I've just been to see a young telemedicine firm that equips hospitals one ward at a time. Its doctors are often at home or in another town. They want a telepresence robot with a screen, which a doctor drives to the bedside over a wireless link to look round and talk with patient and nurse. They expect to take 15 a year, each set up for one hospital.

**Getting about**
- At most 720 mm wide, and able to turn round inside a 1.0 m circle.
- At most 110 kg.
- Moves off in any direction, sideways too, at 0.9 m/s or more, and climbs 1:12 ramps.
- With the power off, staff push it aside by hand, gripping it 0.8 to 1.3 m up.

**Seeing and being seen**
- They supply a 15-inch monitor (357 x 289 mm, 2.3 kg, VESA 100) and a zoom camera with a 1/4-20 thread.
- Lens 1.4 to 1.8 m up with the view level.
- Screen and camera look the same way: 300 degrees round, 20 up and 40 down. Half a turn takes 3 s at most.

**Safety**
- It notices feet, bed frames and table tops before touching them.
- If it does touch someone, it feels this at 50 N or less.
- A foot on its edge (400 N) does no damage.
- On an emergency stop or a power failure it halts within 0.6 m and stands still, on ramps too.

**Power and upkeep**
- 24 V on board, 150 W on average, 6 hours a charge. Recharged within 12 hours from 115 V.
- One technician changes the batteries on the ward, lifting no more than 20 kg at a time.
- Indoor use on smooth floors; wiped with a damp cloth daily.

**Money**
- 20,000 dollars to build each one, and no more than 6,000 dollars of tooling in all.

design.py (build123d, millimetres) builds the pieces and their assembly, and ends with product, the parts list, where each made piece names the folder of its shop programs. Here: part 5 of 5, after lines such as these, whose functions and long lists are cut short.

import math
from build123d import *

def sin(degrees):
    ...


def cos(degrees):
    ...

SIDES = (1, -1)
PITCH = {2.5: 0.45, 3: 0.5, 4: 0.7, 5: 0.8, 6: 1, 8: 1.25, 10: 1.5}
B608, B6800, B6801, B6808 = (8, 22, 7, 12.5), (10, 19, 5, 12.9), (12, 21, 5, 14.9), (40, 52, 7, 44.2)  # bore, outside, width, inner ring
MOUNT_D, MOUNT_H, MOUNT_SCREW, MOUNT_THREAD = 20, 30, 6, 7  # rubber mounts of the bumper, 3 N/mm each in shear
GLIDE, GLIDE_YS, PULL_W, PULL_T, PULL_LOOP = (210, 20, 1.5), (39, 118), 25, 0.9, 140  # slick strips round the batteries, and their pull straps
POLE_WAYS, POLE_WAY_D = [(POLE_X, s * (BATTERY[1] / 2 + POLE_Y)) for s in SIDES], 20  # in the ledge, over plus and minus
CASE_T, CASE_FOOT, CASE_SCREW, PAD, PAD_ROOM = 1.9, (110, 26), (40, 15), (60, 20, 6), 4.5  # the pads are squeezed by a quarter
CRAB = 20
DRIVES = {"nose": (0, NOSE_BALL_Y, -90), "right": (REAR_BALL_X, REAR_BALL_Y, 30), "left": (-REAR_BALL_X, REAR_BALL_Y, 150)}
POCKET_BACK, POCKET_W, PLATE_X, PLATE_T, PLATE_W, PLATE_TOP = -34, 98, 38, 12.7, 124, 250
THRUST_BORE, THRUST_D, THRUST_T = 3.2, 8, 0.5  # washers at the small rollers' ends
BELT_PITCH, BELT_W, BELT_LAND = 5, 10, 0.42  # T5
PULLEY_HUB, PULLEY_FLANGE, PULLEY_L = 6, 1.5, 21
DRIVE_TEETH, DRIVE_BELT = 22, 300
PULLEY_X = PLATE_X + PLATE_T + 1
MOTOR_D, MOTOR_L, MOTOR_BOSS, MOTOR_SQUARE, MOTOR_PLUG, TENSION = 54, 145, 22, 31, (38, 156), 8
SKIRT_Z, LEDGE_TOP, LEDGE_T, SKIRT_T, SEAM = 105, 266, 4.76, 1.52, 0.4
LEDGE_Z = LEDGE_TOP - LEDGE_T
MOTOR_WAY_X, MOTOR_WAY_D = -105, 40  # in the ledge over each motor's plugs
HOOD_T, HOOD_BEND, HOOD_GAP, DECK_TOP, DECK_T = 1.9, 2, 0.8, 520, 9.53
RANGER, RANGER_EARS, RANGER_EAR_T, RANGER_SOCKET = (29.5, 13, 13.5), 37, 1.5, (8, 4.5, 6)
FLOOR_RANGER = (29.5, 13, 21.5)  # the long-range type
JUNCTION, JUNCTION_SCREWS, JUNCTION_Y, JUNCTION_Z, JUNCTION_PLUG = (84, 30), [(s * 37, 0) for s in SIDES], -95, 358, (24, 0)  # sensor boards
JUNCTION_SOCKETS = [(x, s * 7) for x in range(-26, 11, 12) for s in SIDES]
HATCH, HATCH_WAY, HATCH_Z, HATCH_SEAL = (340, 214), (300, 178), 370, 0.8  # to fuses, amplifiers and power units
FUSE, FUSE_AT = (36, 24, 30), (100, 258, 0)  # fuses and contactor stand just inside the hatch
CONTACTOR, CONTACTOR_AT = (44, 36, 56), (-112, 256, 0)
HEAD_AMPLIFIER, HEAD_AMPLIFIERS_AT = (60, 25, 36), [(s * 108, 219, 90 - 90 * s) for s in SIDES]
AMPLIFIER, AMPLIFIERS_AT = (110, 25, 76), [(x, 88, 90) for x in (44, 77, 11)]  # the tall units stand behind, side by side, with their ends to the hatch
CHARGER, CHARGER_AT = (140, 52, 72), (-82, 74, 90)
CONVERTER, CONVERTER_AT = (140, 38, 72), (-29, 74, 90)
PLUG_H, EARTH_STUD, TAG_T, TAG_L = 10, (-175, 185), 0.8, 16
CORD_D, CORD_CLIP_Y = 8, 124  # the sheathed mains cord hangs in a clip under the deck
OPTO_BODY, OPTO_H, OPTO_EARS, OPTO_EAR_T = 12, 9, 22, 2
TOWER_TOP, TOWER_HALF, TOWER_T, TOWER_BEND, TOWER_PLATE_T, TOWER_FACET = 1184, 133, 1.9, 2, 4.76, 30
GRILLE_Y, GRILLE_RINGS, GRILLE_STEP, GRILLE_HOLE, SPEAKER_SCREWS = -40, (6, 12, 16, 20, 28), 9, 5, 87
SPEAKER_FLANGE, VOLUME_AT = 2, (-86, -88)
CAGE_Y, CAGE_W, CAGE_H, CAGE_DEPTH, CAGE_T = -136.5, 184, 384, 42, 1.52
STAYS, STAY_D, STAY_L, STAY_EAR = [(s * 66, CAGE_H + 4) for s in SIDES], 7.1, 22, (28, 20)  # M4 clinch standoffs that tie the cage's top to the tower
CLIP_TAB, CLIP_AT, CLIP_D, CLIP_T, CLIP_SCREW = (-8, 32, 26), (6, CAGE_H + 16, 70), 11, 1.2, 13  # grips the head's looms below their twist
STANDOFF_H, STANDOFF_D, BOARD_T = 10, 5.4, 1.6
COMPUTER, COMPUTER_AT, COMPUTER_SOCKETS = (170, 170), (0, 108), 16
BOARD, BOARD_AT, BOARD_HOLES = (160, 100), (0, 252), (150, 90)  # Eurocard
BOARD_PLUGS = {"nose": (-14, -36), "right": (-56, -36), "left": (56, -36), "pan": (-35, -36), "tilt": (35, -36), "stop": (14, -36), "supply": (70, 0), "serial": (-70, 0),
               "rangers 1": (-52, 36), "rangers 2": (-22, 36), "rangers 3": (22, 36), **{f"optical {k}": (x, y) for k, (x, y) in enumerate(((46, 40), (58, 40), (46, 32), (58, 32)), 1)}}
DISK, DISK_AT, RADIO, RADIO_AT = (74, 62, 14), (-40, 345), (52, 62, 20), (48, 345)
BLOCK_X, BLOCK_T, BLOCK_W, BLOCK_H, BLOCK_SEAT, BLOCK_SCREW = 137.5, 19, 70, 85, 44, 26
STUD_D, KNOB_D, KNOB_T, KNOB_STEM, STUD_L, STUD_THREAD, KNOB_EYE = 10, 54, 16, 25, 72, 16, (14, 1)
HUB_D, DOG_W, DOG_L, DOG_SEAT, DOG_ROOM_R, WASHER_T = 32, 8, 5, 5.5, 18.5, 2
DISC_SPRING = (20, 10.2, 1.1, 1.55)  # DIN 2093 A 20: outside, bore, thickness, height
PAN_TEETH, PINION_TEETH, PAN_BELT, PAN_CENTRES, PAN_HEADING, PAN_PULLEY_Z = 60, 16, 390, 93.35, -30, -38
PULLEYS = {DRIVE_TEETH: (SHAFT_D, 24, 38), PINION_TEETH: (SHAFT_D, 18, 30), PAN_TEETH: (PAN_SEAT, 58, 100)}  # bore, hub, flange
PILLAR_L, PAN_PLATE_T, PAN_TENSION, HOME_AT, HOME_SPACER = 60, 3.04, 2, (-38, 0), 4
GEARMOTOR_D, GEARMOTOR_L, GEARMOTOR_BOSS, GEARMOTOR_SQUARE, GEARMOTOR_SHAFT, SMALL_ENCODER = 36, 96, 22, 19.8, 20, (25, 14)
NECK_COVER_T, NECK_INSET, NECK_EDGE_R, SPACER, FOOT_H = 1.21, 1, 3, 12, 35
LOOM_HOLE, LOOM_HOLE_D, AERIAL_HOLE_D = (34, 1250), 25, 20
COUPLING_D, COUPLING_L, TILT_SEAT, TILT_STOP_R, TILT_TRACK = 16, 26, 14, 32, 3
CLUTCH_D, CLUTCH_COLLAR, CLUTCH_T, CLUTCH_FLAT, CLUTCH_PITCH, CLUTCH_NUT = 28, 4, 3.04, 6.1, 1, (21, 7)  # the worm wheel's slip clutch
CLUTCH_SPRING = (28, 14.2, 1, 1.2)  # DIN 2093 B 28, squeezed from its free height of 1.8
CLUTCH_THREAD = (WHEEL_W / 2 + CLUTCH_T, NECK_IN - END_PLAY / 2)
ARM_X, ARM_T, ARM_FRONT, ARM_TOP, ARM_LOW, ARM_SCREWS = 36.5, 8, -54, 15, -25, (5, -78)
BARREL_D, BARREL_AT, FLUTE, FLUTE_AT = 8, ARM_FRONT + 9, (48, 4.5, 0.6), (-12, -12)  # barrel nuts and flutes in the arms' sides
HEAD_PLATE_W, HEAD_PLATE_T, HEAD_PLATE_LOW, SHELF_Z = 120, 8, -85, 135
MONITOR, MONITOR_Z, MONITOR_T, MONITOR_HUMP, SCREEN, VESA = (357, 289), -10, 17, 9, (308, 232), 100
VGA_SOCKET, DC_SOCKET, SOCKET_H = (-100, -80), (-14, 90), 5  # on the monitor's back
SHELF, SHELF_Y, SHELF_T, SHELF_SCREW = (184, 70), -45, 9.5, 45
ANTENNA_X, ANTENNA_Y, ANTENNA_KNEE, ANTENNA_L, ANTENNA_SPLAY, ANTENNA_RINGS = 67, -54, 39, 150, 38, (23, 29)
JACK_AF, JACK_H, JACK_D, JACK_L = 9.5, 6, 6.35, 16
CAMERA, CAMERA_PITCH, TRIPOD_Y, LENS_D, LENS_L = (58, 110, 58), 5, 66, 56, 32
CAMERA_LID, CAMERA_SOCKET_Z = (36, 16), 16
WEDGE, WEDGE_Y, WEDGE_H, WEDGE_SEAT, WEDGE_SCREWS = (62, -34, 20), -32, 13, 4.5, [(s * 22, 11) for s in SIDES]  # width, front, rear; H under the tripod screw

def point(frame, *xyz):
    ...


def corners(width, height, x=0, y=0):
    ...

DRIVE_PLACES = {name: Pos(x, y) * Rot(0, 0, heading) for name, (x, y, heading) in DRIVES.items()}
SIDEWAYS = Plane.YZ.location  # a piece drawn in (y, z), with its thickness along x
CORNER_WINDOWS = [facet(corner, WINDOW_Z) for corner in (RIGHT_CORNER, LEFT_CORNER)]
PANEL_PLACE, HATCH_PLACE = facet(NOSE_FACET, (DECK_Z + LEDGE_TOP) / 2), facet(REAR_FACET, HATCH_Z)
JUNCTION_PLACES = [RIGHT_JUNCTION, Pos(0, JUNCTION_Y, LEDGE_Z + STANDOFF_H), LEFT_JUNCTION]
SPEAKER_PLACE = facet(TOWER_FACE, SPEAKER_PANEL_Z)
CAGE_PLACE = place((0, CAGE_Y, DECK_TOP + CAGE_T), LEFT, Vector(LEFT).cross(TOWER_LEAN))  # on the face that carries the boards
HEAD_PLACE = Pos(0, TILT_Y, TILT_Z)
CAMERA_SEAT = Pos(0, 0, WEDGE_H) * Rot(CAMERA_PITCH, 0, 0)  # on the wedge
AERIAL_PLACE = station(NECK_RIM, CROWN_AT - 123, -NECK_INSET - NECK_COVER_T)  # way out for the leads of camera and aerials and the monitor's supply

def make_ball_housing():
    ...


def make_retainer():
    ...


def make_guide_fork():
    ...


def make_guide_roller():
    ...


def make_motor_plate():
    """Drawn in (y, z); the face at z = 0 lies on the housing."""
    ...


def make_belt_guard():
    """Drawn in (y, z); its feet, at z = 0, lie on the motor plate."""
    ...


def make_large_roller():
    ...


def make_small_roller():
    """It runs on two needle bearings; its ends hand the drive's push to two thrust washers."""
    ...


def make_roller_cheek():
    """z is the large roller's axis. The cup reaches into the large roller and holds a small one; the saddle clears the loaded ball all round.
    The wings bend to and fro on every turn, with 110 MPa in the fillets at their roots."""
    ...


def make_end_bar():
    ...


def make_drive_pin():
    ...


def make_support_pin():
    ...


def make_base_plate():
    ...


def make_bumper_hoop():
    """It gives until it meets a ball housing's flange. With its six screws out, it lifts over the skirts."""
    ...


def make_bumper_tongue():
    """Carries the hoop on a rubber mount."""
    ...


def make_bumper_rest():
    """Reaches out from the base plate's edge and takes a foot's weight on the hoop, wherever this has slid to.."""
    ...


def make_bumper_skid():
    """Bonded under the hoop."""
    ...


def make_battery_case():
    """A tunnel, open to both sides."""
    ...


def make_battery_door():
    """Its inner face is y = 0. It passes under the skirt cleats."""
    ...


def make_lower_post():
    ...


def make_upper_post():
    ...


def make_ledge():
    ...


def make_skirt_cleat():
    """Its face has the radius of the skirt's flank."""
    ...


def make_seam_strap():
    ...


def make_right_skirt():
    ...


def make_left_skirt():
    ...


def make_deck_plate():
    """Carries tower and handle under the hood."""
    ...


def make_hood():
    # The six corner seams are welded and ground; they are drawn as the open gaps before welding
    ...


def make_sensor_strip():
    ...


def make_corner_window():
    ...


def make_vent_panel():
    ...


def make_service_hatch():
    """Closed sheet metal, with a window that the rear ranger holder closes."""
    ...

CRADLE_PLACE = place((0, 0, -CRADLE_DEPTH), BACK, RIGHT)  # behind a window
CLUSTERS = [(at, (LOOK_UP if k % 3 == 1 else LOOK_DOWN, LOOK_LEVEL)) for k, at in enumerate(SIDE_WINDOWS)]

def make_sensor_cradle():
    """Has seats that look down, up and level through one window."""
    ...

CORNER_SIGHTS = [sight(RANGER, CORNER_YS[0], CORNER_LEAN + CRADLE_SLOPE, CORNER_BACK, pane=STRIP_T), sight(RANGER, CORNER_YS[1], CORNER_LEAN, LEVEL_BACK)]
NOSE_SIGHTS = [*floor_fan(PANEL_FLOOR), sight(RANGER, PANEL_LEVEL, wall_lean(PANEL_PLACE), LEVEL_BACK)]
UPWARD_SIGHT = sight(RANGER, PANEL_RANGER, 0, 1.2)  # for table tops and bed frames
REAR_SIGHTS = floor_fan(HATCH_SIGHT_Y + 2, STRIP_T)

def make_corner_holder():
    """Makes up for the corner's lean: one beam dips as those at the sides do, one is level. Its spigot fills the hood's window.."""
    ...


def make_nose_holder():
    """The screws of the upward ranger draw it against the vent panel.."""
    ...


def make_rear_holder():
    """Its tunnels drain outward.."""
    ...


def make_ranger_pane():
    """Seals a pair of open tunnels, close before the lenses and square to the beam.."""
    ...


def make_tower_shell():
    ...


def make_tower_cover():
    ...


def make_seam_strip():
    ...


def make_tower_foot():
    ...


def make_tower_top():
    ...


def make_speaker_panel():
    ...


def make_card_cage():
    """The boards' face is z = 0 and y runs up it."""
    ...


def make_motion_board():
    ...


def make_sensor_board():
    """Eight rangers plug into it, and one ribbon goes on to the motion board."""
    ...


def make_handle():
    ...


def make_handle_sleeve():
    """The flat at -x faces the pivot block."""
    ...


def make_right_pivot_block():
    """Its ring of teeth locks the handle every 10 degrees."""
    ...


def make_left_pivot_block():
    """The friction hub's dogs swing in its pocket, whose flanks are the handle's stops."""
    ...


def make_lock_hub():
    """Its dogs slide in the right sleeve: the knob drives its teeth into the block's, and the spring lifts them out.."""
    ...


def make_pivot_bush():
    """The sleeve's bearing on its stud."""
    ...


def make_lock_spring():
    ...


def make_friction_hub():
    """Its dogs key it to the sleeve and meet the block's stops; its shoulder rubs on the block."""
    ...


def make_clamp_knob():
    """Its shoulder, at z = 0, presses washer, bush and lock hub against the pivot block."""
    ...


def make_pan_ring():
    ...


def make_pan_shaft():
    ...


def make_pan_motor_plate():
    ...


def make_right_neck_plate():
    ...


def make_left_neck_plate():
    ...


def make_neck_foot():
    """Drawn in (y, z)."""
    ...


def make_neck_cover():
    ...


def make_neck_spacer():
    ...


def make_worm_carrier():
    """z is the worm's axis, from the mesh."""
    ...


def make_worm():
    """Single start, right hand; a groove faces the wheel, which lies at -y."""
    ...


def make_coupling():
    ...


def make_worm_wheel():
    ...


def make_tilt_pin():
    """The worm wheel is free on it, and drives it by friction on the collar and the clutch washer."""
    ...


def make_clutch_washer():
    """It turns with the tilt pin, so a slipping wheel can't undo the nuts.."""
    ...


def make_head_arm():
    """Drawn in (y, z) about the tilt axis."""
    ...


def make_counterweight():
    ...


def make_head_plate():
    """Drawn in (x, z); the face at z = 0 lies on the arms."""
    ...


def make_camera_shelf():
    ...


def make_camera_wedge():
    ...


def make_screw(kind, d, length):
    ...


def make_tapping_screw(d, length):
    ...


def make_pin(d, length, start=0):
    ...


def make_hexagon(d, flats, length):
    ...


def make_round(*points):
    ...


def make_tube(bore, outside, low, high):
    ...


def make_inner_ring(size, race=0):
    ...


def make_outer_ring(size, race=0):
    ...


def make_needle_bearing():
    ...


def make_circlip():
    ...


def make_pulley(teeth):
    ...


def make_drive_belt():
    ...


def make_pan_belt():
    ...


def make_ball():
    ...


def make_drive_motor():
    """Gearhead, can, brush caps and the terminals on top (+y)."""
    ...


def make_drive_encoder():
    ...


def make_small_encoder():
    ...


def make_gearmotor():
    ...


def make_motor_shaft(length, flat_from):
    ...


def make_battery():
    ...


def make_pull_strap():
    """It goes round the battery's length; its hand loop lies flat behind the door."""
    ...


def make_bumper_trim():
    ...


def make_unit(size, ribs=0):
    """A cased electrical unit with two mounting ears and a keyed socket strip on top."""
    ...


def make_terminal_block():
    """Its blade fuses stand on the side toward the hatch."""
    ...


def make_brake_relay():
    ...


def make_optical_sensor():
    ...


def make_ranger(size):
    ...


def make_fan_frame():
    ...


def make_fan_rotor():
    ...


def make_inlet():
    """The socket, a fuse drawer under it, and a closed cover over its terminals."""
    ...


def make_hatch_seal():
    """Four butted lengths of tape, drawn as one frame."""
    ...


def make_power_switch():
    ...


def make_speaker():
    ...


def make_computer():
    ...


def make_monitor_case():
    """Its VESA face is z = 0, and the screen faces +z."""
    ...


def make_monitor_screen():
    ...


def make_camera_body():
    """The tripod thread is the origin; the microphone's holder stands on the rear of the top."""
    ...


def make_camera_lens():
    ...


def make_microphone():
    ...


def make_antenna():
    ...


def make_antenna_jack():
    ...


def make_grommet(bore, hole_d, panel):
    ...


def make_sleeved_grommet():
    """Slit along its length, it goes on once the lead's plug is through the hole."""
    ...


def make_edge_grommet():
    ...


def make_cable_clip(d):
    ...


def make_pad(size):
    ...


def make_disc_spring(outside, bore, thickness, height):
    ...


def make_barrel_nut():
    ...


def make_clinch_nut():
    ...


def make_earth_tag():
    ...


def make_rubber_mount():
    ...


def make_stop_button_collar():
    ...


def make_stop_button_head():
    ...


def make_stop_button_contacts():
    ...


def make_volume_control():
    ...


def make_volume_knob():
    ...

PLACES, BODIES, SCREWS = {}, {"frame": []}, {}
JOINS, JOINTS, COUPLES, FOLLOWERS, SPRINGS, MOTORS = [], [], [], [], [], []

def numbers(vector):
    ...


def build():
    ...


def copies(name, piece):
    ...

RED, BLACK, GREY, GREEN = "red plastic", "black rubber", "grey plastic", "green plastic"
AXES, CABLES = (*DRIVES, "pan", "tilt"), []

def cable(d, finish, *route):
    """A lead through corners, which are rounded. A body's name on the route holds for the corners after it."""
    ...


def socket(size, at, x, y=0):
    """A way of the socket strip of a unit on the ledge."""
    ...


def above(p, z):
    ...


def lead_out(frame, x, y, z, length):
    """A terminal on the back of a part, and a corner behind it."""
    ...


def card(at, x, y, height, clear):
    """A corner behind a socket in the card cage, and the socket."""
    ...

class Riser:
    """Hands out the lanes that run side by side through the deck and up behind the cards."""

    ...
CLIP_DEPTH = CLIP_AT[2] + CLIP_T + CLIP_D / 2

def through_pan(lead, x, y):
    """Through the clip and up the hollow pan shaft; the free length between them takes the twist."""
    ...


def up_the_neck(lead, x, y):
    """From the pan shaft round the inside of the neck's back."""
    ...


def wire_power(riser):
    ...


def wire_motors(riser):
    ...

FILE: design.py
def wire_sensors(riser):
    def back_of(at, length=10.5):
        return lead_out(at, 0, 0, -RANGER_SOCKET[2], length)

    def held(wall, depth, sights):
        return [back_of(wall * Pos(0, 0, depth) * on, 16) for _, on, _ in sights]

    hooded = [[*back_of(at * CRADLE_PLACE * on), above(point(at, 0, 0, -75), JUNCTION_Z + 4 - 4 * k)] for at, seats in CLUSTERS for k, on in enumerate(seats)]
    right, left = ([[*lead, above(point(at, 0, 0, -75), 380 - 8 * k)] for k, lead in enumerate(held(at, HOOD_T, CORNER_SIGHTS))] for at in CORNER_WINDOWS)
    # The leads of panel and hatch hang in a bight, so that these come away far enough to be unplugged
    nose = [[*lead, (36 + 3 * k, -215, 290), (36 + 3 * k, -170, 385)] for k, lead in enumerate(held(PANEL_PLACE, HOOD_T, [*NOSE_SIGHTS, UPWARD_SIGHT]))]
    rear = [[*lead, (85 + 3 * k, 185, 480), (85 + 3 * k, 30, 480), (3 * k, -40, 385)] for k, lead in enumerate(held(HATCH_PLACE, HOOD_T + HATCH_SEAL, REAR_SIGHTS))]
    for number, (board, leads, clear) in enumerate(zip(JUNCTION_PLACES, (hooded[:6] + right, nose + rear, hooded[6:] + left), (50, 70, 50)), 1):
        for lead, at in zip(leads, JUNCTION_SOCKETS):
            cable(1.8, GREY, *lead, *lead_out(board, *at, BOARD_T, -clear)[::-1])
        plug, behind = lead_out(board, *JUNCTION_PLUG, BOARD_T, -clear - 20)
        cable(3.6, GREY, plug, behind, *riser.to_board(behind.X / 3, f"rangers {number}"))
    *bumper, home = PLACES["Optical sensor"]
    for number, (at, drive, across) in enumerate(zip(bumper, ("nose", "right", "nose"), (12, 12, -12)), 1):
        start, beside = (point(at, 0, y, OPTO_H / 2) for y in (OPTO_BODY / 2, 28))
        opening = point(DRIVE_PLACES[drive], MOTOR_WAY_X - 4, across, LEDGE_Z - 10)
        cable(1.8, GREY, start, beside, above(beside, opening.Z), opening, above(opening, 415), *riser.to_board(opening.X / 4, f"optical {number}"))
    cable(1.8, GREY, *lead_out(home, 0, 0, 0, 30), *card(BOARD_AT, *BOARD_PLUGS["optical 4"], BOARD_T, 56))


def wire_computer(riser):
    """The head's leads are threaded from above: their lower plugs, 13 x 5 header housings and RP-SMA, pass the grommets and the pan shaft."""

    def port(x, clear):
        return card(COMPUTER_AT, x, 72, COMPUTER_SOCKETS, clear)[::-1]

    cable(3, GREY, *port(-62, 46), *card(BOARD_AT, *BOARD_PLUGS["serial"], BOARD_T, 46))
    cable(4, GREY, *port(-48, 50), *card(DISK_AT, 0, 0, DISK[2] + PLUG_H, 50))
    cable(4, GREY, *port(62, 56), *card(RADIO_AT, 16, 0, RADIO[2] + PLUG_H, 56))
    panel = SPEAKER_PLACE * Pos(0, 0, TOWER_T)
    volume = [lead_out(panel, VOLUME_AT[0] + x, VOLUME_AT[1], -8.5, 55) for x in (-4, 4)]
    coil = [lead_out(panel, x, GRILLE_Y, -39, 20) for x in (-15, 15)]
    cable(1.6, RED, *port(44, 58), *volume[0][::-1])
    cable(1.6, RED, *volume[1], *coil[0][::-1])
    cable(1.6, BLACK, *port(38, 58), point(CAGE_PLACE, 42, CAGE_H + 40, 50), *coil[1][::-1])

    hole_y, hole_z = LOOM_HOLE
    inlet = [point(HEAD_PLACE, VGA_SOCKET[0], ARM_FRONT - HEAD_PLATE_T + back, MONITOR_Z + VGA_SOCKET[1]) for back in (62, SOCKET_H)]
    cable(5.5, BLACK, *port(20, 100), *through_pan("monitor", -3, -8), (-3, -8, hole_z), (-8, hole_y, hole_z), (-56, hole_y, hole_z), (-84, hole_y + 10, hole_z + 12),
          (-102, hole_y + 34, hole_z + 48), (-102, hole_y + 14, hole_z + 90), "head", *inlet)  # the loop outside the grommet stays with the neck, and only its end at the monitor moves with the head
    eye = HEAD_PLACE * Pos(0, WEDGE_Y, SHELF_Z + SHELF_T) * CAMERA_SEAT
    ends = [[*(point(HEAD_PLACE, 0, y, z) for y, z in ((30, 68), (-18, 78), (-18, 120))), *(point(eye, 0, CAMERA[1] - TRIPOD_Y + back, z) for back, z in ((36, -40), (36, CAMERA_SOCKET_Z), (SOCKET_H, CAMERA_SOCKET_Z)))],
            *([point(HEAD_PLACE, s * x, y, SHELF_Z - z) for x, y, z in ((4, 30, 67), (7, -24, 55), (40, -24, 55), (40, 4, 52), (ANTENNA_X, 4, 48), (ANTENNA_X, ANTENNA_Y, 46), (ANTENNA_X, ANTENNA_Y, 16))] for s in SIDES),
            [point(HEAD_PLACE, x, y, z) for x, y, z in ((-8, 30, 72), (DC_SOCKET[0], -18, MONITOR_Z + DC_SOCKET[1]), (DC_SOCKET[0], ARM_FRONT - HEAD_PLATE_T + SOCKET_H, MONITOR_Z + DC_SOCKET[1]))]]
    feed = socket(CONVERTER, CONVERTER_AT, -14)
    starts = [port(-20, 100), *(card(RADIO_AT, -8 - 6 * s, 0, RADIO[2] + PLUG_H, CLIP_DEPTH)[::-1] for s in SIDES), [feed, above(feed, 400), *riser.lane(-6, 300)[0]]]
    leads = (("camera", 3.6, 5, -6, -2, 0), ("aerial 1", 2.2, 9, -1, 1.8, 1.6), ("aerial 2", 2.2, 4, 1, 1.8, -1.6), ("supply", 3.6, 0, 0, -1.5, -4.5))
    for (lead, d, x, y, along, across), start, end in zip(leads, starts, ends):
        out = [point(SIDEWAYS * AERIAL_PLACE, along, depth, across) for depth in (13, -22)]
        cable(d, BLACK, *start, *up_the_neck(lead, x, y), (across, 138 + along, 1335), (across, 116 + along, 1374), *out, "head", *end)


def cables():
    riser = Riser()
    wire_power(riser)
    wire_motors(riser)
    wire_sensors(riser)
    wire_computer(riser)
    return CABLES

# ---------------------------------------------------------------- bill of materials

AL, AL_SHEET, AL_HARD, STEEL, PLATE_STEEL, STAINLESS, ACETAL, BRONZE = ("aluminium 6061-T6", "aluminium 5052-H32", "aluminium 7075-T6", "steel DC01", "mild steel S235",
                                                                         "stainless steel 303", "acetal (POM)", "phosphor bronze")
CREAM, DARK, BRIGHT, SMOKED = "#f0e6c0 paint", "#4a453d anodised aluminium", "aluminium", "#55503f plastic"
MADE = {
    (AL, BRIGHT): ["Ball housing", "Guide fork", "Motor plate", "Lower post", "Upper post", "Deck plate", "Pan shaft", "Pan motor plate", "Neck spacer", "Worm carrier"],
    (AL, CREAM): ["Base plate", "Skirt cleat"],
    (AL, DARK): ["Handle sleeve", "Right pivot block", "Left pivot block", "Pan ring", "Right neck plate", "Left neck plate", "Neck foot", "Head arm", "Head plate", "Camera shelf", "Camera wedge"],
    (AL, "#6a6455 anodised aluminium"): ["Bumper hoop", "Bumper tongue", "Bumper rest"],
    (AL_HARD, BRIGHT): ["End bar"],
    (AL_SHEET, BRIGHT): ["Battery case", "Battery door", "Card cage"],
    (AL_SHEET, CREAM): ["Ledge", "Seam strap", "Right skirt", "Left skirt", "Hood", "Service hatch", "Tower shell", "Tower cover", "Seam strip", "Speaker panel", "Tower foot", "Tower top"],
    (AL_SHEET, DARK): ["Neck cover"],
    (STEEL, "zinc steel"): ["Sensor cradle"],
    (PLATE_STEEL, CREAM): ["Handle"],
    (PLATE_STEEL, "#4a453d paint"): ["Counterweight"],
    (STAINLESS, "stainless steel"): ["Large roller", "Support pin", "Friction hub", "Coupling", "Tilt pin"],
    (STAINLESS, "#7a7468 stainless steel"): ["Clamp knob"],
    ("alloy steel 42CrMo4", "steel"): ["Drive pin", "Worm"],
    ("alloy steel 42CrMo4", "blackened steel"): ["Roller cheek"],
    ("alloy steel 42CrMo4", "zinc steel"): ["Lock hub"],
    ("stainless steel 304", "stainless steel"): ["Lock spring", "Clutch washer"],
    (BRONZE, "bronze"): ["Small roller", "Worm wheel", "Pivot bush"],
    (ACETAL, "black plastic"): ["Retainer"],
    (ACETAL, "white plastic"): ["Guide roller"],
    ("PA12", "black paint"): ["Corner holder", "Nose holder", "Rear holder"],
    ("PA12", "dark grey plastic"): ["Bumper skid"],
    ("acrylic", SMOKED): ["Sensor strip", "Corner window", "Ranger pane"],
    ("acrylic", "#101010 plastic"): ["Vent panel"],
    ("PET", "clear"): ["Belt guard"],
    ("FR4", "green plastic"): ["Motion board", "Sensor board"],
}


def thread(male, d, start, end, pitch=None):
    return {"male": male, "d": d, "pitch": pitch or PITCH[d], "from": list(start), "to": list(end)}


def axial(male, d, start, end, pitch=None, at=((0, 0),)):
    return [thread(male, d, (*p, start), (*p, end), pitch) for p in at]


def bought(name, material, finish, grams, threads=(), **more):
    return {"bought": name, "material": material, "finish": finish, "grams": grams, **({"threads": list(threads)} if threads else {}), **more}


def pulley(teeth, grams):
    bore, hub, _ = PULLEYS[teeth]
    return bought(f"timing pulley T5, {teeth} teeth, 10 mm belt, bore {bore}", "aluminium 6061", BRIGHT, grams, [thread(False, 4, (bore / 2, 0, PULLEY_HUB / 2), (hub / 2, 0, PULLEY_HUB / 2))])

def pieces():
    drive_motor = "DC servo gear motor 54 mm, 24 V, 110 W, 5.9:1, 520 rpm, 2 N m, encoder"
    pan_motor = "planetary gear motor 36 mm, 24 V, 0.57 A, 60 rpm, 1.2 N m, with encoder"
    tilt_motor = "planetary gear motor 36 mm, 24 V, 0.65 A, 300 rpm, 0.3 N m, with encoder"
    pan_bearing = "thin section bearing 6808, 40 x 52 x 7, sealed"
    antenna = "swivel antenna 2.4 GHz 5 dBi with RP-SMA bulkhead"
    monitor, camera = "LCD monitor 15 inch, VGA and DC sockets, 12 V 25 W, VESA 100", "zoom camera with microphone, IEEE 1394, 12 V 4 W"
    stop, fan, volume = "emergency stop button 22 mm, 40 mm head, twist release", "axial fan 80 x 25, 12 V 2 W", "rotary potentiometer 16 mm, wirewound 50 ohm 2 W, M7"
    small_face = axial(False, 3, 0, -7, at=corners(GEARMOTOR_SQUARE, GEARMOTOR_SQUARE))
    out = {name: {"folder": name.lower().replace(" ", "_"), "material": material, "finish": finish} for (material, finish), names in MADE.items() for name in names}
    out["Clamp knob"]["threads"] = axial(True, STUD_D, -STUD_L, STUD_THREAD - STUD_L)
    out["Tilt pin"]["threads"] = axial(True, TILT_SEAT, *CLUTCH_THREAD, CLUTCH_PITCH)
    for side, name in zip(SIDES, ("Right pivot block", "Left pivot block")):
        out[name]["threads"] = axial(False, STUD_D, -side * BLOCK_T / 2, side * (BLOCK_T / 2 - DOG_SEAT))
    return out | SCREWS | {
        **{name: {"bought": "ISO2338 " + name.split()[1]} for name in PLACES if name.startswith("Dowel")},
        **{f"Bearing {size} {ring} ring": {"bought": f"BEARING {size}"} for size in (608, 6800, 6801) for ring in ("inner", "outer")},
        "Bearing 6808 inner ring": bought(pan_bearing, "bearing steel", "ground steel", 14),
        "Bearing 6808 outer ring": bought(pan_bearing, "bearing steel", "ground steel", 19),
        "Needle bearing": bought("drawn cup needle bearing HK0306, 3 x 6.5 x 6, greased, C 1230 N", "bearing steel", "ground steel", 1),
        "Thrust washer": bought("thrust washer 3.2 x 8 x 0.5, bearing-grade PEEK with PTFE, runs dry", "PEEK", "black plastic", 0.03),
        "Dowel 3x20": bought("hardened dowel pin 3 m6 x 20, steel, ISO 8734", "hardened steel, 60 HRC", "ground steel", 1.11),
        "Stud M8x40": {"bought": "ROD M8x40"},
        "Tapping screw": {"bought": "TAPPING 2.9x9.5"},
        "Nut M2.5": {"bought": "ISO4032 M2.5"},
        "Nut M3": {"bought": "ISO4032 M3"},
        "Nut M4": {"bought": "ISO4032 M4"},
        "Jam nut M10": {"bought": "ISO4035 M10"},
        "Jam nut M14": {"bought": "ISO4035 M14x1"},
        "Washer M10": {"bought": "ISO7089 M10"},
        "Disc spring": bought("disc spring DIN 2093 A, 20 x 10.2 x 1.1, 1520 N", "spring steel 51CrV4", "blackened steel", 2.01),
        "Clutch spring": bought("disc spring DIN 2093 B, 28 x 14.2 x 1, free height 1.8, 1110 N", "spring steel 51CrV4", "blackened steel", 3.59),
        "Clinch nut": {"bought": "CLINCH M4"},
        "Cage standoff": {"bought": f"STANDOFF M4x{STAY_L}"},
        "Barrel nut": bought("barrel nut M4, 8 x 8, steel", "steel", "zinc steel", 2.4, [thread(False, 4, (BARREL_D / 2, 0, 0), (-BARREL_D / 2, 0, 0))]),
        "Clinch standoff": bought("self-clinching standoff M3 x 10, through thread, heavy 5.4 barrel, steel", "steel", "zinc steel", 1.3, axial(False, 3, 0, STANDOFF_H)),
        "Circlip": bought("shaft circlip DIN 471 40 x 1.75, groove 37.5 x 1.85", "spring steel", "blackened steel", 6, flexible=True),
        "Pillar": bought("hexagon standoff M4 x 60, female-female, 7 across flats, brass", "brass", "brass", 18, axial(False, 4, 0, 12) + axial(False, 4, PILLAR_L, PILLAR_L - 12)),
        "Tripod screw": bought("socket cap screw 1/4-20 x 3/8", "steel", "stainless steel", 5, axial(True, 6.35, 0, -9.5, 1.27)),
        "Grommet": bought("split rubber grommet with strain-relief sleeve, for a 25 mm hole and a 5.5 mm lead", "rubber", "black rubber", 7),
        "Small grommet": bought("rubber grommet for a 20 mm hole, bore 16, 1.2 mm panel", "rubber", "black rubber", 1),
        "Ledge grommet": bought("rubber grommet for a 40 mm hole, bore 32, 4.8 mm panel", "rubber", "black rubber", 5),
        "Edge grommet": bought("rubber edge grommet strip for 9.5 mm plate, 0.26 m from the roll", "rubber", "black rubber", 9),
        "Cable clip": bought("nylon P-clip 11 mm, 10 wide, M4, black", "PA6", "black plastic", 0.9),
        "Cord clip": bought("nylon P-clip 8 mm, 10 wide, M4, black", "PA6", "black plastic", 0.75),
        "Hatch seal": bought("self-adhesive EPDM rubber tape 18 x 0.8, 1.05 m from the roll", "rubber EPDM", "black rubber", 18),
        "Foam pad": bought("self-adhesive EPDM foam pad 60 x 20 x 6", "foam", "black rubber", 1),
        "Glide strip": bought("self-adhesive UHMW-PE wear strip 20 x 1.5, 0.21 m from the roll", "UHMW-PE", "white plastic", 5.9),
        "Pull strap": bought("pull strap, 25 mm polyester webbing, with a hand loop", "webbing", "black plastic", 22),
        "Pole grommet": bought("rubber grommet for a 20 mm hole, bore 16, 4.8 mm panel", "rubber", "black rubber", 1.5),
        "Home mark": bought("self-adhesive matt black foil dot, 10 mm", "PET", "black plastic", 0.03),
        "Earth tag": bought("crimp ring terminal M4, 1.5 mm2, toothed", "copper", "zinc steel", 1),
        "Ball": bought("urethane rubber ball 127 mm (5 inch), 95 Shore A", "rubber", "#b98d4a rubber", 1250),
        "Drive motor": bought(drive_motor, "steel", "black paint", 1750, axial(False, 4, 0, -10, at=corners(MOTOR_SQUARE, MOTOR_SQUARE))),
        "Drive motor shaft": bought(drive_motor, "steel", "steel", 20),
        "Drive encoder": bought(drive_motor, "PC", "grey plastic", 35),
        "Pan encoder": bought(pan_motor, "PC", "black plastic", 10),
        "Tilt encoder": bought(tilt_motor, "PC", "black plastic", 10),
        "Pan motor": bought(pan_motor, "steel", "zinc steel", 410, small_face),
        "Pan motor shaft": bought(pan_motor, "steel", "steel", 12),
        "Tilt motor": bought(tilt_motor, "steel", "zinc steel", 380, small_face),
        "Tilt motor shaft": bought(tilt_motor, "steel", "steel", 12),
        "Drive pulley": pulley(DRIVE_TEETH, 42),
        "Pan pinion": pulley(PINION_TEETH, 20),
        "Pan pulley": pulley(PAN_TEETH, 250),
        "Drive belt": bought(f"timing belt T5, 10 wide, endless, {DRIVE_BELT} long, {DRIVE_BELT // BELT_PITCH} teeth", "rubber", "black rubber", 8),
        "Pan belt": bought(f"timing belt T5, 10 wide, endless, {PAN_BELT} long, {PAN_BELT // BELT_PITCH} teeth", "rubber", "black rubber", 9),
        "Rubber mount": bought("rubber buffer mount 20 x 30 M6, two tapped holes, 40 Shore A", "rubber", "black rubber", 22,
                               axial(False, MOUNT_SCREW, 0, MOUNT_THREAD) + axial(False, MOUNT_SCREW, MOUNT_H, MOUNT_H - MOUNT_THREAD)),  # its threads are in bonded steel plates
        "Bumper trim": bought("EPDM edge bumper profile, 22 round, for 6.4 mm plate, 2.3 m from the roll", "rubber EPDM", "#262624 rubber", 820),
        "Battery": bought("sealed lead-acid battery 12 V 50 Ah, M6 front terminals in recesses", "ABS", "dark grey plastic", 15500),
        "Servo amplifier": bought("PWM servo amplifier 24 V, 6 A continuous, 12 A peak", "aluminium", "#20304a paint", 280),
        "Head amplifier": bought("PWM servo amplifier 24 V, 1 A continuous, 2 A peak, both limits adjustable", "aluminium", "#20304a paint", 70),
        "Main fuse": bought("fuse holder with 40 A fuse, 32 V", "PA6", "black plastic", 40),
        "Contactor": bought("DC contactor 50 A, coil 24 V 3 W, with a normally open auxiliary contact", "PA6", "grey plastic", 190),
        "Brake relay": bought("relay block, 3 changeover contacts 40 A, coils 24 V 4 W, with a lockable hand lever", "PA6", "black plastic", 150),
        "Terminal block": bought("fused distribution terminal block, 3 poles, 50 A, a blade fuse in each outgoing plus way", "PA6", "grey plastic", 120),
        "Charger": bought("battery charger, 115 V in, 24 V 5 A out, isolated, fused, sealed IP67, with a sheathed mains cord", "aluminium", "black paint", 650),
        "Converter": bought("DC converter 24 V to 12 V 8 A, enclosed", "aluminium", BRIGHT, 420),
        "Optical sensor": bought("convergent reflective optical sensor 5 V, sees from 2 to 9 mm only, 1 mm spot, open-collector output", "PC", "black plastic", 3),
        "Sensor spacer": bought("round spacer M3 x 4, bore 3.2, outside 6, nylon", "PA6", "white plastic", 0.09),
        "Infrared ranger": bought("infrared distance sensor 5 V, 10 to 80 cm", "ABS", "black plastic", 4),
        "Floor ranger": bought("infrared distance sensor 5 V, 20 to 150 cm", "ABS", "black plastic", 5),
        "Fan frame": bought(fan, "PBT-GF30", "black plastic", 55),
        "Fan rotor": bought(fan, "PBT-GF30", "black plastic", 30),
        "Stop button collar": bought(stop, "PA6", "black plastic", 18, axial(True, 22, 0, -14, 1.5)),
        "Stop button head": bought(stop, "PA6", "#c81e14 plastic", 12),
        "Stop button contacts": bought("contact block 2 NC, 24 V 3 A, with M22 fixing ring", "PA6", "grey plastic", 25, axial(False, 22, 0, -13, 1.5)),
        "Power switch": bought("toggle switch SPDT on-off-on 28 V 6 A, M6 bush", "PA6", "black plastic", 6, axial(True, 6, 0, 8, 0.75)),
        "Switch nut": bought("panel nut M6 x 0.75", "brass", "blackened steel", 0.5, axial(False, 6, 0, 2, 0.75)),
        "Mains inlet": bought("IEC appliance inlet C14, 10 A, with 3.15 A fuse, screwed, panel seal IP54, closed rear cover", "PA6 V0", "black plastic", 26),
        "Computer": bought("mini-ITX computer board, fanless, 12 V 20 W, with VGA and IEEE 1394 on 2 mm pin headers, serial port and 2 W audio", "FR4", "#1f6a3a plastic", 520),
        "Disk": bought("hard disk 1.8 inch in a carrier, 5 V 1.5 W", "aluminium", BRIGHT, 90),
        "Radio": bought("wireless network bridge 802.11b, 5 V 2 W", "ABS", "#20304a plastic", 70),
        "Speaker": bought("full-range loudspeaker 104 x 104 x 39, 8 ohm, 15 W", "steel", "black paint", 280),
        "Volume control": bought(volume, "steel", "zinc steel", 8, axial(True, 7, 0, 7, 0.75)),
        "Volume shaft": bought(volume, "aluminium", BRIGHT, 2),
        "Volume nut": bought("panel nut M7 x 0.75", "brass", "zinc steel", 0.8, axial(False, 7, 0, 2, 0.75)),
        "Volume knob": bought("aluminium control knob 20 x 16, push-on, for a 6 mm knurled shaft", "aluminium", "stainless steel", 9),
        "Monitor case": bought(monitor, "ABS", "#514a40 plastic", 1800, axial(False, 4, 0, 10, at=corners(VESA, VESA))),
        "Monitor screen": bought(monitor, "glass", "#7cc4f4 plastic", 500),
        "Camera body": bought(camera, "ABS", "#a8a184 plastic", 330, axial(False, 6.35, 0, 7, 1.27)),
        "Camera lens": bought(camera, "glass", "black plastic", 130),
        "Microphone": bought(camera, "ABS", "black plastic", 5),
        "Antenna": bought(antenna, "TPE", "#2a2822 plastic", 19),
        "Antenna jack": bought(antenna, "brass", "chrome", 7, axial(True, JACK_D, 0, -JACK_L, 0.706)),
        "Antenna nut": bought("panel nut 1/4-36", "brass", "brass", 0.6, axial(False, 6.35, 0, 2.4, 0.706)),
    }


if __name__ == "__main__":
    order, stops = build()
    assembly = Compound(children=[
        *copies("Base plate", make_base_plate()),  # Base plate
        *copies("Battery case", make_battery_case()),  # Battery case
        *copies("Ball housing", make_ball_housing()),  # Ball housing
        *copies("Guide fork", make_guide_fork()),  # Guide fork
        *copies("Guide roller", make_guide_roller()),  # Guide roller
        *copies("Large roller", make_large_roller()),  # Large roller
        *copies("Roller cheek", make_roller_cheek()),  # Roller cheek
        *copies("Small roller", make_small_roller()),  # Small roller
        *copies("End bar", make_end_bar()),  # End bar
        *copies("Drive pin", make_drive_pin()),  # Drive pin
        *copies("Support pin", make_support_pin()),  # Support pin
        *copies("Motor plate", make_motor_plate()),  # Motor plate
        *copies("Belt guard", make_belt_guard()),  # Belt guard
        *copies("Retainer", make_retainer()),  # Retainer
        *copies("Battery door", make_battery_door()),  # Battery door
        *copies("Bumper tongue", make_bumper_tongue()),  # Bumper tongue
        *copies("Bumper hoop", make_bumper_hoop()),  # Bumper hoop
        *copies("Bumper rest", make_bumper_rest()),  # Bumper rest
        *copies("Bumper skid", make_bumper_skid()),  # Bumper skid
        *copies("Lower post", make_lower_post()),  # Lower post
        *copies("Ledge", make_ledge()),  # Ledge
        *copies("Skirt cleat", make_skirt_cleat()),  # Skirt cleat
        *copies("Seam strap", make_seam_strap()),  # Seam strap
        *copies("Upper post", make_upper_post()),  # Upper post
        *copies("Deck plate", make_deck_plate()),  # Deck plate
        *copies("Left skirt", make_left_skirt()),  # Left skirt
        *copies("Right skirt", make_right_skirt()),  # Right skirt
        *copies("Hood", make_hood()),  # Hood
        *copies("Sensor strip", make_sensor_strip()),  # Sensor strip
        *copies("Corner window", make_corner_window()),  # Corner window
        *copies("Sensor cradle", make_sensor_cradle()),  # Sensor cradle
        *copies("Vent panel", make_vent_panel()),  # Vent panel
        *copies("Service hatch", make_service_hatch()),  # Service hatch
        *copies("Corner holder", make_corner_holder()),  # Corner holder
        *copies("Nose holder", make_nose_holder()),  # Nose holder
        *copies("Rear holder", make_rear_holder()),  # Rear holder
        *copies("Ranger pane", make_ranger_pane()),  # Ranger pane
        *copies("Sensor board", make_sensor_board()),  # Sensor board
        *copies("Card cage", make_card_cage()),  # Card cage
        *copies("Motion board", make_motion_board()),  # Motion board
        *copies("Tower shell", make_tower_shell()),  # Tower shell
        *copies("Tower top", make_tower_top()),  # Tower top
        *copies("Tower foot", make_tower_foot()),  # Tower foot
        *copies("Pan ring", make_pan_ring()),  # Pan ring
        *copies("Right neck plate", make_right_neck_plate()),  # Right neck plate
        *copies("Tilt pin", make_tilt_pin()),  # Tilt pin
        *copies("Worm wheel", make_worm_wheel()),  # Worm wheel
        *copies("Clutch washer", make_clutch_washer()),  # Clutch washer
        *copies("Worm carrier", make_worm_carrier()),  # Worm carrier
        *copies("Worm", make_worm()),  # Worm
        *copies("Coupling", make_coupling()),  # Coupling
        *copies("Neck foot", make_neck_foot()),  # Neck foot
        *copies("Neck spacer", make_neck_spacer()),  # Neck spacer
        *copies("Neck cover", make_neck_cover()),  # Neck cover
        *copies("Left neck plate", make_left_neck_plate()),  # Left neck plate
        *copies("Pan shaft", make_pan_shaft()),  # Pan shaft
        *copies("Pan motor plate", make_pan_motor_plate()),  # Pan motor plate
        *copies("Speaker panel", make_speaker_panel()),  # Speaker panel
        *copies("Tower cover", make_tower_cover()),  # Tower cover
        *copies("Seam strip", make_seam_strip()),  # Seam strip
        *copies("Handle", make_handle()),  # Handle
        *copies("Handle sleeve", make_handle_sleeve()),  # Handle sleeve
        *copies("Friction hub", make_friction_hub()),  # Friction hub
        *copies("Left pivot block", make_left_pivot_block()),  # Left pivot block
        *copies("Right pivot block", make_right_pivot_block()),  # Right pivot block
        *copies("Lock hub", make_lock_hub()),  # Lock hub
        *copies("Lock spring", make_lock_spring()),  # Lock spring
        *copies("Pivot bush", make_pivot_bush()),  # Pivot bush
        *copies("Clamp knob", make_clamp_knob()),  # Clamp knob
        *copies("Head arm", make_head_arm()),  # Head arm
        *copies("Counterweight", make_counterweight()),  # Counterweight
        *copies("Head plate", make_head_plate()),  # Head plate
        *copies("Camera wedge", make_camera_wedge()),  # Camera wedge
        *copies("Camera shelf", make_camera_shelf()),  # Camera shelf
        *copies("Foam pad", make_pad(PAD)),  # Foam pad
        *copies("Glide strip", make_pad(GLIDE)),  # Glide strip
        *copies("Pull strap", make_pull_strap()),  # Pull strap
        *copies("Pole grommet", make_grommet(16, POLE_WAY_D, LEDGE_T)),  # Pole grommet
        *copies("Drive motor", make_drive_motor()),  # Drive motor
        *copies("Drive motor shaft", make_motor_shaft(PULLEY_X + PULLEY_L - PLATE_X, 10)),  # Drive motor shaft
        *copies("Drive encoder", make_drive_encoder()),  # Drive encoder
        *copies("Drive pulley", make_pulley(DRIVE_TEETH)),  # Drive pulley
        *copies("Drive belt", make_drive_belt()),  # Drive belt
        *copies("Ball", make_ball()),  # Ball
        *copies("Battery", make_battery()),  # Battery
        *copies("Rubber mount", make_rubber_mount()),  # Rubber mount
        *copies("Optical sensor", make_optical_sensor()),  # Optical sensor
        *copies("Sensor spacer", make_tube(3.2, 6, 0, HOME_SPACER)),  # Sensor spacer
        *copies("Bumper trim", make_bumper_trim()),  # Bumper trim
        *copies("Stud M8x40", make_pin(8, 40, -40)),  # Stud M8x40
        *copies("Ledge grommet", make_grommet(32, MOTOR_WAY_D, LEDGE_T)),  # Ledge grommet
        *copies("Servo amplifier", make_unit(AMPLIFIER, 8)),  # Servo amplifier
        *copies("Head amplifier", make_unit(HEAD_AMPLIFIER, 4)),  # Head amplifier
        *copies("Main fuse", make_unit(FUSE)),  # Main fuse
        *copies("Contactor", make_unit(CONTACTOR)),  # Contactor
        *copies("Brake relay", make_brake_relay()),  # Brake relay
        *copies("Terminal block", make_terminal_block()),  # Terminal block
        *copies("Charger", make_unit(CHARGER, 10)),  # Charger
        *copies("Converter", make_unit(CONVERTER, 10)),  # Converter
        *copies("Earth tag", make_earth_tag()),  # Earth tag
        *copies("Edge grommet", make_edge_grommet()),  # Edge grommet
        *copies("Clinch nut", make_clinch_nut()),  # Clinch nut
        *copies("Barrel nut", make_barrel_nut()),  # Barrel nut
        *copies("Infrared ranger", make_ranger(RANGER)),  # Infrared ranger
        *copies("Floor ranger", make_ranger(FLOOR_RANGER)),  # Floor ranger
        *copies("Tapping screw", make_tapping_screw(2.9, 9.5)),  # Tapping screw
        *copies("Nut M2.5", make_hexagon(2.5, 5, 2)),  # Nut M2.5
        *copies("Fan frame", make_fan_frame()),  # Fan frame
        *copies("Fan rotor", make_fan_rotor()),  # Fan rotor
        *copies("Stop button collar", make_stop_button_collar()),  # Stop button collar
        *copies("Stop button head", make_stop_button_head()),  # Stop button head
        *copies("Stop button contacts", make_stop_button_contacts()),  # Stop button contacts
        *copies("Power switch", make_power_switch()),  # Power switch
        *copies("Switch nut", make_hexagon(6, 8, 2)),  # Switch nut
        *copies("Mains inlet", make_inlet()),  # Mains inlet
        *copies("Nut M3", make_hexagon(3, 5.5, 2.4)),  # Nut M3
        *copies("Nut M4", make_hexagon(4, 7, 3.2)),  # Nut M4
        *copies("Clinch standoff", make_tube(3, STANDOFF_D, 0, STANDOFF_H)),  # Clinch standoff
        *copies("Cage standoff", make_tube(4, STAY_D, 0, STAY_L)),  # Cage standoff
        *copies("Cable clip", make_cable_clip(CLIP_D)),  # Cable clip
        *copies("Cord clip", make_cable_clip(CORD_D)),  # Cord clip
        *copies("Hatch seal", make_hatch_seal()),  # Hatch seal
        *copies("Computer", make_computer()),  # Computer
        *copies("Disk", make_unit(DISK)),  # Disk
        *copies("Radio", make_unit(RADIO)),  # Radio
        *copies("Pillar", make_hexagon(4, 7, PILLAR_L)),  # Pillar
        *copies("Tilt motor", make_gearmotor()),  # Tilt motor
        *copies("Tilt motor shaft", make_motor_shaft(GEARMOTOR_SHAFT, 3)),  # Tilt motor shaft
        *copies("Tilt encoder", make_small_encoder()),  # Tilt encoder
        *copies("Small grommet", make_grommet(16, AERIAL_HOLE_D, NECK_COVER_T)),  # Small grommet
        *copies("Grommet", make_sleeved_grommet()),  # Grommet
        *copies("Circlip", make_circlip()),  # Circlip
        *copies("Pan pulley", make_pulley(PAN_TEETH)),  # Pan pulley
        *copies("Home mark", make_round((0, 0), (5, 0), (5, 0.2), (0, 0.2))),  # Home mark
        *copies("Pan motor", make_gearmotor()),  # Pan motor
        *copies("Pan motor shaft", make_motor_shaft(GEARMOTOR_SHAFT, 3)),  # Pan motor shaft
        *copies("Pan encoder", make_small_encoder()),  # Pan encoder
        *copies("Pan pinion", make_pulley(PINION_TEETH)),  # Pan pinion
        *copies("Pan belt", make_pan_belt()),  # Pan belt
        *copies("Speaker", make_speaker()),  # Speaker
        *copies("Volume control", make_volume_control()),  # Volume control
        *copies("Volume shaft", make_pin(6, 26, -6)),  # Volume shaft
        *copies("Volume nut", make_hexagon(7, 10, 2)),  # Volume nut
        *copies("Volume knob", make_volume_knob()),  # Volume knob
        *copies("Washer M10", make_tube(10.5, 20, 0, WASHER_T)),  # Washer M10
        *copies("Disc spring", make_disc_spring(*DISC_SPRING)),  # Disc spring
        *copies("Clutch spring", make_disc_spring(*CLUTCH_SPRING)),  # Clutch spring
        *copies("Jam nut M14", make_hexagon(TILT_SEAT, *CLUTCH_NUT)),  # Jam nut M14
        *copies("Jam nut M10", make_hexagon(10, 16, 5)),  # Jam nut M10
        *copies("Camera body", make_camera_body()),  # Camera body
        *copies("Camera lens", make_camera_lens()),  # Camera lens
        *copies("Microphone", make_microphone()),  # Microphone
        *copies("Tripod screw", make_screw("Cap", 6.35, 9.5)),  # Tripod screw
        *copies("Antenna", make_antenna()),  # Antenna
        *copies("Antenna jack", make_antenna_jack()),  # Antenna jack
        *copies("Antenna nut", make_hexagon(6.35, 8, 2.4)),  # Antenna nut
        *copies("Monitor case", make_monitor_case()),  # Monitor case
        *copies("Monitor screen", make_monitor_screen()),  # Monitor screen
        *copies("Bearing 608 inner ring", make_inner_ring(B608)),  # Bearing 608 inner ring
        *copies("Bearing 608 outer ring", make_outer_ring(B608)),  # Bearing 608 outer ring
        *copies("Bearing 6800 inner ring", make_inner_ring(B6800)),  # Bearing 6800 inner ring
        *copies("Bearing 6800 outer ring", make_outer_ring(B6800)),  # Bearing 6800 outer ring
        *copies("Bearing 6801 inner ring", make_inner_ring(B6801)),  # Bearing 6801 inner ring
        *copies("Bearing 6801 outer ring", make_outer_ring(B6801)),  # Bearing 6801 outer ring
        *copies("Bearing 6808 inner ring", make_inner_ring(B6808, 1.5)),  # Bearing 6808 inner ring
        *copies("Bearing 6808 outer ring", make_outer_ring(B6808, 1.5)),  # Bearing 6808 outer ring
        *copies("Needle bearing", make_needle_bearing()),  # Needle bearing
        *copies("Thrust washer", make_tube(THRUST_BORE, THRUST_D, 0, THRUST_T)),  # Thrust washer
        *copies("Button screw M2.5x5", make_screw("Button", 2.5, 5)),  # Button screw M2.5x5
        *copies("Button screw M2.5x8", make_screw("Button", 2.5, 8)),  # Button screw M2.5x8
        *copies("Button screw M2.5x10", make_screw("Button", 2.5, 10)),  # Button screw M2.5x10
        *copies("Button screw M2.5x20", make_screw("Button", 2.5, 20)),  # Button screw M2.5x20
        *copies("Button screw M3x6", make_screw("Button", 3, 6)),  # Button screw M3x6
        *copies("Button screw M3x8", make_screw("Button", 3, 8)),  # Button screw M3x8
        *copies("Button screw M3x10", make_screw("Button", 3, 10)),  # Button screw M3x10
        *copies("Button screw M4x8", make_screw("Button", 4, 8)),  # Button screw M4x8
        *copies("Button screw M4x10", make_screw("Button", 4, 10)),  # Button screw M4x10
        *copies("Button screw M4x12", make_screw("Button", 4, 12)),  # Button screw M4x12
        *copies("Button screw M5x25", make_screw("Button", 5, 25)),  # Button screw M5x25
        *copies("Button screw M6x16", make_screw("Button", 6, 16)),  # Button screw M6x16
        *copies("Button screw M10x80", make_screw("Button", 10, 80)),  # Button screw M10x80
        *copies("Cap screw M3x6", make_screw("Cap", 3, 6)),  # Cap screw M3x6
        *copies("Cap screw M3x30", make_screw("Cap", 3, 30)),  # Cap screw M3x30
        *copies("Cap screw M4x12", make_screw("Cap", 4, 12)),  # Cap screw M4x12
        *copies("Cap screw M4x16", make_screw("Cap", 4, 16)),  # Cap screw M4x16
        *copies("Cap screw M4x20", make_screw("Cap", 4, 20)),  # Cap screw M4x20
        *copies("Cap screw M4x25", make_screw("Cap", 4, 25)),  # Cap screw M4x25
        *copies("Cap screw M5x10", make_screw("Cap", 5, 10)),  # Cap screw M5x10
        *copies("Cap screw M5x12", make_screw("Cap", 5, 12)),  # Cap screw M5x12
        *copies("Cap screw M5x20", make_screw("Cap", 5, 20)),  # Cap screw M5x20
        *copies("Cap screw M5x25", make_screw("Cap", 5, 25)),  # Cap screw M5x25
        *copies("Cap screw M6x16", make_screw("Cap", 6, 16)),  # Cap screw M6x16
        *copies("Cap screw M6x55", make_screw("Cap", 6, 55)),  # Cap screw M6x55
        *copies("Cap screw M8x25", make_screw("Cap", 8, 25)),  # Cap screw M8x25
        *copies("Countersunk screw M3x10", make_screw("Countersunk", 3, 10)),  # Countersunk screw M3x10
        *copies("Countersunk screw M4x16", make_screw("Countersunk", 4, 16)),  # Countersunk screw M4x16
        *copies("Countersunk screw M4x20", make_screw("Countersunk", 4, 20)),  # Countersunk screw M4x20
        *copies("Countersunk screw M5x20", make_screw("Countersunk", 5, 20)),  # Countersunk screw M5x20
        *copies("Countersunk screw M8x25", make_screw("Countersunk", 8, 25)),  # Countersunk screw M8x25
        *copies("Dowel 3x16", make_pin(3, 16)),  # Dowel 3x16
        *copies("Dowel 3x20", make_pin(3, 20)),  # Dowel 3x20
        *copies("Dowel 4x12", make_pin(4, 12)),  # Dowel 4x12
        *copies("Dowel 4x16", make_pin(4, 16)),  # Dowel 4x16
        *copies("Dowel 4x24", make_pin(4, 24)),  # Dowel 4x24
        *copies("Dowel 4x28", make_pin(4, 28)),  # Dowel 4x28
        *copies("Dowel 6x12", make_pin(6, 12)),  # Dowel 6x12
        *copies("Dowel 6x14", make_pin(6, 14)),  # Dowel 6x14
        *copies("Dowel 6x40", make_pin(6, 40)),  # Dowel 6x40
        *copies("Set screw M4x5", make_screw("Set", 4, 5)),  # Set screw M4x5
        *copies("Set screw M4x8", make_screw("Set", 4, 8)),  # Set screw M4x8
        *copies("Set screw M4x10", make_screw("Set", 4, 10)),  # Set screw M4x10
        *copies("Set screw M6x8", make_screw("Set", 6, 8)),  # Set screw M6x8
    ])

    product = {
        "name": "Hospital telepresence robot",
        "yearly": 15,
        "pieces": pieces(),
        "bodies": BODIES,
        "joins": JOINS,
        "joints": JOINTS,
        "stops": stops,
        "couples": COUPLES,
        "followers": FOLLOWERS,
        "springs": SPRINGS,
        "drives": MOTORS,
        # Rails
        #   24 V fused: two 12 V 50 Ah batteries in series, 40 A fuse, 6 mm2 leads to the terminal block; the charger (115 V in, 5 A out) feeds it through a 7.5 A fuse
        #   24 V motors: from the fused rail through the 50 A contactor, 20 A, and 40 A for 2 seconds; a 1.5 mm2 pair for each amplifier, fused 10 A for the balls and 2 A for the head
        #   24 V switched: from the fused rail through a 5 A fuse and the power switch (drive, off, push), 3 A; at "drive" it feeds the converter and the stop button's first contact, at "push" its second
        #   12 V: converter, 8 A, current-limited, common negative; pairs to computer (which feeds camera, disk and radio), monitor, motion board and fan
        #   5 V: regulator on the motion board, 1.2 A; feeds encoders, rangers and optical sensors in their own cables
        #   115 V: fused inlet with a closed back, and one sheathed, clipped cord to the sealed charger; hood and ledge are earthed
        # Drivers and inputs
        #   nose, right and left motor: amplifiers 1 to 3, 6 A, 12 A peak, 1.5 mm2 pairs through the brake relay
        #   pan and tilt motor: the head amplifiers, 0.75 mm2 pairs; pan is limited to 0.57 A and 0.87 A peak (6.5 N m), tilt to 0.45 A (3.7 N m before its clutch)
        #   each axis: a 4-core command cable to its amplifier and a 4-core encoder cable, both on the board's plug of its name
        #   24 rangers: a 3-core lead each to a plug on one of three sensor boards, and a rolled 10-way ribbon from each of these to the plugs rangers 1 to 3
        #   three bumper sensors and the pan home sensor: 3-core leads to the plugs optical 1 to 4; a broken lead reads as a bump
        #   stop button: normally closed, in series with the contactor's coil, whose return a monostable on the board holds only while the processor pulses it;
        #     once the coil's feed has been cut, the processor sends no pulses until the operator resets
        #   brake relay: at rest it shorts the three drive motors (0.4 m to stop, 6 cm/s of creep on 1:12); the contactor's auxiliary contact frees them,
        #     or the switch at "push" through the stop button, or with no supply its hand lever
        "cables": cables(),  # plugs, pole lugs and their boots are left off the leads' ends
        "order": order,  # each cover goes on after the leads behind it, which have no step of their own
        "tools": [{"on": "Camera lens-1", "at": numbers(point(PLACES["Camera lens"][0], 0, -TRIPOD_Y - LENS_L, CAMERA[2] / 2)), "payload_kg": 0}],
        "rolls": {"along": [sin(CRAB), -cos(CRAB), 0], "wheels": [[f"{name} ball.{turn}", f"Ball-{k}"] for k, name in enumerate(DRIVES, 1) for turn in ("turn", "tilt", "lean")]},
        "show": [{"move": {"roll": 600, "pan": CRAB}, "seconds": 1.6}, {"move": {"pan": 90, "tilt": 30}, "seconds": 1.2},
                 {"move": {"pan": -85, "tilt": -12}, "seconds": 2.2}, {"move": {"roll": 0, "pan": 0, "tilt": 0}, "seconds": 1.6}],
        "spec": {"grams": 97500, "volts": 24, "watts": 150, "run_hours": 6, "mates": [["Head plate-1", "VESA 100"]]},
    }
